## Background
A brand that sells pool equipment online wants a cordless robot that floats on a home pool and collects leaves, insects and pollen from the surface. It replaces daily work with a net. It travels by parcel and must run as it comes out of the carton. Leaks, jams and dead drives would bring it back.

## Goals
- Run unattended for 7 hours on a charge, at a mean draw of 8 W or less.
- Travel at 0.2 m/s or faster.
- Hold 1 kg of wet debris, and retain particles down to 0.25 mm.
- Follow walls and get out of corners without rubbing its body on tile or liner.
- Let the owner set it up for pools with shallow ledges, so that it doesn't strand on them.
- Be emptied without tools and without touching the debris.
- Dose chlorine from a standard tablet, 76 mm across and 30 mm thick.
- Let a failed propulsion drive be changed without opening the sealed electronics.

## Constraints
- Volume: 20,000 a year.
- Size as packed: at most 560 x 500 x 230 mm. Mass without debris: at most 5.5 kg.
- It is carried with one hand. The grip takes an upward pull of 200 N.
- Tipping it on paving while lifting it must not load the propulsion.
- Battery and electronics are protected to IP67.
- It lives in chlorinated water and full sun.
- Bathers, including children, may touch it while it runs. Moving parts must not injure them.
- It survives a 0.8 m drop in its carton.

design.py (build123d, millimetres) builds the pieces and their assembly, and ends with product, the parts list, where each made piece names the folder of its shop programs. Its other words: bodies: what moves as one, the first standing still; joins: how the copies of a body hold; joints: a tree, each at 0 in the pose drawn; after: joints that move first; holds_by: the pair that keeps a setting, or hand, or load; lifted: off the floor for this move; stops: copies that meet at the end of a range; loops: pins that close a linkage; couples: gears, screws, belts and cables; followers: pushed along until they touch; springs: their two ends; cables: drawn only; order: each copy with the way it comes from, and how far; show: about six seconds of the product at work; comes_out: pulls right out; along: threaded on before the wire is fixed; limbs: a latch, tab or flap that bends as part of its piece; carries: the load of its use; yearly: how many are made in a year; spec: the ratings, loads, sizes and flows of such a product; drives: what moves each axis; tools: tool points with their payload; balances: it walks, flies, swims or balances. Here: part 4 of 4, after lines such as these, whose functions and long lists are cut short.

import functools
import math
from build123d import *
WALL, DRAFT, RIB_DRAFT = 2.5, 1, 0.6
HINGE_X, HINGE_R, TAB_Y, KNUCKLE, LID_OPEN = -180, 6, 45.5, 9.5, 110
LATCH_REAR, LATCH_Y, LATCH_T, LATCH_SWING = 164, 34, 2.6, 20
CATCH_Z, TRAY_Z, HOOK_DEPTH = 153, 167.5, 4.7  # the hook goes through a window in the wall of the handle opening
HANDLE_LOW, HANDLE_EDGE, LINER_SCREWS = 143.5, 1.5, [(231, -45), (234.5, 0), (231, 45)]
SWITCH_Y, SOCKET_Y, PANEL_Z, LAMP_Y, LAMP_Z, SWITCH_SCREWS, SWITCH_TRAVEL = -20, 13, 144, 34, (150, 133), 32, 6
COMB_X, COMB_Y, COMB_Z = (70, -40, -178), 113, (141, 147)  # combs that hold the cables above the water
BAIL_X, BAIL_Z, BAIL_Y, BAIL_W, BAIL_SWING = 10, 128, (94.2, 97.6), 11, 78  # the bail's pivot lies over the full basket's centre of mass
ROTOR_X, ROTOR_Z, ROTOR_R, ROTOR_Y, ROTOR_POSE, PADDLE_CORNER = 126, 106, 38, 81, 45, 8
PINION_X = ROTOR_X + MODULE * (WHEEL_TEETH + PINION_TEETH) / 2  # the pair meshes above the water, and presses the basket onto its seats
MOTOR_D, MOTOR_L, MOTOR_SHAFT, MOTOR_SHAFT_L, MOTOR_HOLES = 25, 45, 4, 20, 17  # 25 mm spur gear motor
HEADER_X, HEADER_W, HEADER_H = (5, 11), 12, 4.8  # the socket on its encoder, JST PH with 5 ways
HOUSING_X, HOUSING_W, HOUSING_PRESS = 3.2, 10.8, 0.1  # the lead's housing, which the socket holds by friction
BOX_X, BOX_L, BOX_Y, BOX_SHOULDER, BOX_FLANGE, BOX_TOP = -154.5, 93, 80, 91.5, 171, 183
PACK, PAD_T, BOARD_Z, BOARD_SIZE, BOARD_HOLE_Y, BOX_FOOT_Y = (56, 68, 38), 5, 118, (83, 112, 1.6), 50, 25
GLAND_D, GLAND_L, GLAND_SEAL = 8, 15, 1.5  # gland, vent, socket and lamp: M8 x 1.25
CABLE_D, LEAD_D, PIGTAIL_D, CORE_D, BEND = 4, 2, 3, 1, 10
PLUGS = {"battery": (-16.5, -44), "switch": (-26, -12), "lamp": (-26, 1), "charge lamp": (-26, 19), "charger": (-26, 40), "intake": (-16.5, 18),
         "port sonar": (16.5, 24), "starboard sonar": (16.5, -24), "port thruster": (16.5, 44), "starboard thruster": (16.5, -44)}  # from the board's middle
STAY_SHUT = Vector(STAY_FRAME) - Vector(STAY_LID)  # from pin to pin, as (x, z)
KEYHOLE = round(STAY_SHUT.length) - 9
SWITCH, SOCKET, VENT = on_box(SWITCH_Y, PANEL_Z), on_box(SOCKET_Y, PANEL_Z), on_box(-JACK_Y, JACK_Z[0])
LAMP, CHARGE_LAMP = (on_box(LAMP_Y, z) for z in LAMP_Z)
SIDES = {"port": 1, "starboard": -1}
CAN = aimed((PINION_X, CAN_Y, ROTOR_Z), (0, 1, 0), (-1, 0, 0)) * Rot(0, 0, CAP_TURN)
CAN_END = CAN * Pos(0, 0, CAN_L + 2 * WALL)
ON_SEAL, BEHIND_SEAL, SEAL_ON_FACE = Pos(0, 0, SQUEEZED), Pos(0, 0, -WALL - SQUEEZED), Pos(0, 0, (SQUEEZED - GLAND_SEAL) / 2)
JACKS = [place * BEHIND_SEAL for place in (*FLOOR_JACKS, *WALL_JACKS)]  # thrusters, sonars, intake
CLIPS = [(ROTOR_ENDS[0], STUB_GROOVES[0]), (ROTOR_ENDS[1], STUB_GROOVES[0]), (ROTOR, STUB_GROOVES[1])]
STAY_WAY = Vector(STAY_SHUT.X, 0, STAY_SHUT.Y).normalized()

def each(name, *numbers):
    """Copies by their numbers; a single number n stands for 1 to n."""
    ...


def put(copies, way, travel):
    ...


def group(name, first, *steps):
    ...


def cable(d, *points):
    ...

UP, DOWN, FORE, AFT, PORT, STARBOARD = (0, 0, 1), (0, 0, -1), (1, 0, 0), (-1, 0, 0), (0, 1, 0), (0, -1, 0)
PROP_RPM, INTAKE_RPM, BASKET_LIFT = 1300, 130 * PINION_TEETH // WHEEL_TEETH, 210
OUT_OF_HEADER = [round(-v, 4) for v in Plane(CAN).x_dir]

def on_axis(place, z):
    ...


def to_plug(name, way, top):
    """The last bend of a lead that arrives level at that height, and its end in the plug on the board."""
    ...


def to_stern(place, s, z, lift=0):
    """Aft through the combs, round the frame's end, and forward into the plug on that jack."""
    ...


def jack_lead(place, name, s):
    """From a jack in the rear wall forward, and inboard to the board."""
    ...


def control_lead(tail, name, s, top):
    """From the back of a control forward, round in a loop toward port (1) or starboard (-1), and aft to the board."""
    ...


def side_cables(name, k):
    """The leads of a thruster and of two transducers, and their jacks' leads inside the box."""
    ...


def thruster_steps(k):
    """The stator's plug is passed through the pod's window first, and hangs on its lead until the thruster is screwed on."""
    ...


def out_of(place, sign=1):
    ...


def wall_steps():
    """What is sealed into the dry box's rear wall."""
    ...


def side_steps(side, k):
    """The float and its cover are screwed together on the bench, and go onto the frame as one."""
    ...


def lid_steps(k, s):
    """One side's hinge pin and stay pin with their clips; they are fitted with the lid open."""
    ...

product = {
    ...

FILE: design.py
    # Rails: 7.3 V from the pack (4 A at most) through the board's 5 A fuse and the slide switch, which stops all three drives;
    #   15 V, 2 A from the socket to the board's charger; 3.3 V, 0.4 A from the board's regulator for controller, gyroscope and sonar.
    # Pack: plus, minus and thermistor to J1. Switch, lamp and socket: two cores each, inside the box, to J2, J10 and J3.
    # Charge lamp: four cores to J11, 5 mA from the 15 V rail, so it works with the switch off: blue charging, green full, red fault, dark no supply.
    # Stators and sonars come with a plug moulded onto the lead. The jacks are fitted from inside, their leads already in their housings.
    # The intake's lead is a cordset: its free end goes in through the gland, gets its crimp housing, and plugs into the motor inside the can.
    # Thrusters: three phases each, 1.3 A peak, from drivers U5 and U6 by J4 and J5 and the jacks in the box's floor.
    # Intake motor: two cores, 1.5 A at stall, from bridge U7, and three cores of its Hall encoder, by J6 and the lower port jack.
    # Sonar: a sender (bridges U8 and U10) and a receiver (amplifiers U9 and U11, comparator U12) on each shoulder, by J7 and J8 and the upper jacks.
    "cables": [
        *(one for k, side in enumerate(SIDES) for one in side_cables(side, k)),
        cable(CORE_D, (on_axis(CAN * Pos(HOUSING_X, 0, WALL), MOTOR_L + HEADER_H / 2), OUT_OF_HEADER), (on_axis(CAN, WALL + MOTOR_L + HEADER_H / 2 + HOUSING_X), PORT),
              (on_axis(CAN_END * ON_SEAL, -8), PORT)),  # five cores side by side
        cable(CABLE_D, (on_axis(CAN_END * ON_SEAL, -8), PORT), (on_axis(CAN_END * ON_SEAL, GLAND_L), PORT), ((PINION_X + 13, 202, ROTOR_Z + 2), (1, 0, 0.2)),
              ((PINION_X + 26, 188, ROTOR_Z + 9), (0, -1, 0.4)), ((PINION_X + 16, 156, 131), (-0.7, -0.7, 0.3)), ((135, 131, COMB_Z[0]), (-1, -0.5, 0)), *to_stern(JACKS[4], 1, COMB_Z[0])),
        jack_lead(JACKS[4], "intake", 1),
        control_lead(on_axis(SWITCH * BEHIND_SEAL * Pos(-8, 0, 0), -13), "switch", 1, PANEL_Z), control_lead(on_axis(SOCKET * ON_SEAL, -13), "charger", 1, PANEL_Z + 4),
        control_lead(on_axis(LAMP * ON_SEAL, -13), "lamp", -1, PANEL_Z + 8), control_lead(on_axis(CHARGE_LAMP * ON_SEAL, -13), "charge lamp", -1, PANEL_Z),
        cable(PIGTAIL_D, ((BOX_X + PLUGS["battery"][0], -PACK[1] / 2, 99), STARBOARD), ((BOX_X + PLUGS["battery"][0], -57, 99), STARBOARD), ((BOX_X + PLUGS["battery"][0], -70, 112), UP),
              ((BOX_X + PLUGS["battery"][0], -70, PANEL_Z - BEND - 3), UP), *to_plug("battery", PORT, PANEL_Z))],
    "order": [
        {"put": ["Frame-1"]}, put("Stay pin-3", STARBOARD, 25), put("Stay pin-4", PORT, 25), put(each("Stay clip", 3, 4), DOWN, 15),
        group("bridge", "Bow bridge-1", put(each("Sensor sleeve", 4), AFT, 14), put(each("Transducer", 4), AFT, 14), put("Handle liner-1", DOWN, 25), put(each("Liner screw", 3), DOWN, 25)),
        put("@bridge", UP, 110), put(each("Bridge screw", 8), DOWN, 14),
        group("motor can", "Motor can-1", put("Gland seal-1", PORT, 20), put("Cable gland-1", PORT, 20), put("Gland nut-1", STARBOARD, 70)),
        group("intake drive", "Can cap-1", put("Shaft seal-1", STARBOARD, 10), put(["Intake motor-1", "Intake motor shaft-1"], PORT, 30), put(each("Motor screw", 2), STARBOARD, 25),
              put("Can O-ring-1", PORT, 60), put("Motor plug-1", OUT_OF_HEADER, 25), put("@motor can", PORT, 70), put(each("Can cap screw", 2), STARBOARD, 25)),
        put("@intake drive", PORT, 90), put(each("Can screw", 2), PORT, 70), put("Motor pinion-1", STARBOARD, 20),
        {"put": ["Intake mouth-1"], "path": [[8, 0, 0], [0, 0, -14], [90, 0, 0]]}, put(each("Mouth screw", 4), FORE, 25),
        group("strap", "Battery strap-1", put("Battery pad-1", DOWN, 10)),
        group("dry box", "Dry box-1", put(each("Jack seal", 2), UP, 90), put(each("Thruster jack", 2), UP, 90), put(each("Jack nut", 2), DOWN, 40),
              put("Battery-1", UP, 120), put("@strap", UP, 80), put(each("Strap screw", 2), UP, 80), put("Main board-1", UP, 70), put(each("Board screw", 4), UP, 70), *wall_steps()),
        put("@dry box", UP, 160), put(each("Box foot screw", 4), DOWN, 20), put("Box O-ring-1", UP, 40), put("Box cover-1", UP, 45),
        put(each("Box top screw", 6), UP, 30), put(each("Box front screw", 4), DOWN, 12),
        *thruster_steps(1), *thruster_steps(2), put(each("Pylon screw", 8), DOWN, 70),
        put(each("Thruster plug", 2), DOWN, 20), put([*each("Sonar plug", 2), "Intake plug-1"], out_of(SWITCH), 25),
        *side_steps("port", 1), *side_steps("starboard", 2), put(each("Float screw", 8), DOWN, 20), put(each("Cover tab screw", 4), UP, 30),
        group("basket", "Basket-1", put("Floor mesh-1", UP, 150), put("Rear mesh-1", FORE, 20), put("Tablet cap-1", UP, 120), put("Rotor bush-1", STARBOARD, 12), put("Rotor bush-2", PORT, 12),
              put("Intake rotor-1", UP, 90), put("Rotor stub-1", PORT, 40), put("Rotor stub-2", STARBOARD, 40), put("Rotor gear-1", PORT, 20),
              *(put(f"Rotor clip-{k}", [round(-v, 3) for v in Plane(end).x_dir], 12) for k, (end, _) in enumerate(CLIPS, 1)),
              put("Basket handle-1", UP, 40), put("Bail pin-1", PORT, 25), put("Bail pin-2", STARBOARD, 25), put(each("Bail clip", 2), UP, 25), put("Lattice-1", UP, 30)),
        put("@basket", UP, BASKET_LIFT),
        *({"put": [f"Lid stay-{k}"], "path": [list(STAY_WAY * (STAY_SHUT.length - KEYHOLE)), [0, -6 * s, 0], [0, 0, 50]]} for k, s in enumerate((1, -1), 1)),
        group("lid", "Lid-1", put("Window-1", DOWN, 20), put(["Port trim-1", "Starboard trim-1"], UP, 15), put("Latch spring-1", UP, 20),
              {"put": ["Latch-1"], "path": [[HOOK_DEPTH + 0.6, 0, 0], [0, 0, 35]]}, put("Latch pin-1", PORT, 25), put("Latch pin-2", STARBOARD, 25), put(each("Latch clip", 2), DOWN, 15)),
        put("@lid", UP, 70), *lid_steps(1, 1), *lid_steps(2, -1),
        put("Stern cap-1", AFT, 100), put(each("Cap screw", 4), DOWN, 14),
        *(step for k in range(1, 5) for step in (group(f"bar {k}", f"Bar guide-{k}", put(f"Stranding bar-{k}", UP, 80)), put(f"@bar {k}", DOWN, 90))), put(each("Guide screw", 8), DOWN, 20),
        put(each("Stern guard", 2), AFT, 70), put(each("Guard screw", 4), DOWN, 20),
        put(["Port propeller-1", "Starboard propeller-1"], AFT, 50), put(each("Propeller screw, thread lock", 2), AFT, 20)],
    "show": [
        {"move": {"switch": SWITCH_TRAVEL}, "seconds": 0.3},
        {"move": {"port propeller": 1800, "starboard propeller": 1800, "intake": 1080, "starboard bow roller": 720, "starboard stern roller": 720}, "seconds": 1.6, "steady": True},
        {"move": {"port propeller": 720, "starboard propeller": 2880, "intake": 1800, "port bow roller": -360, "port stern roller": -360}, "seconds": 1.1, "steady": True},
        {"move": {"switch": 0, "latch": LATCH_SWING}, "seconds": 0.3},
        {"move": {"lid": LID_OPEN}, "seconds": 0.9}, {"move": {"bail": BAIL_SWING}, "seconds": 0.4},
        {"move": {"basket": BASKET_LIFT}, "seconds": 0.9}, {"move": {"basket": 0}, "seconds": 0.7}, {"move": {"bail": 0}, "seconds": 0.3},
        {"move": {"lid": 0}, "seconds": 0.7}, {"move": {"latch": 0}, "seconds": 0.2}],
    "carries": [{"on": ["Basket-1"], "newtons": 10}],
    "spec": {"grams": 5000, "size": [505, 457, None], "volts": 7.3, "watts": 8, "run_hours": 7, "ip": 67,
             "loads": [{"on": "Bow bridge-1", "newtons": 200, "way": list(UP), "at": [236, 0, HANDLE_LOW + 15]}]}}
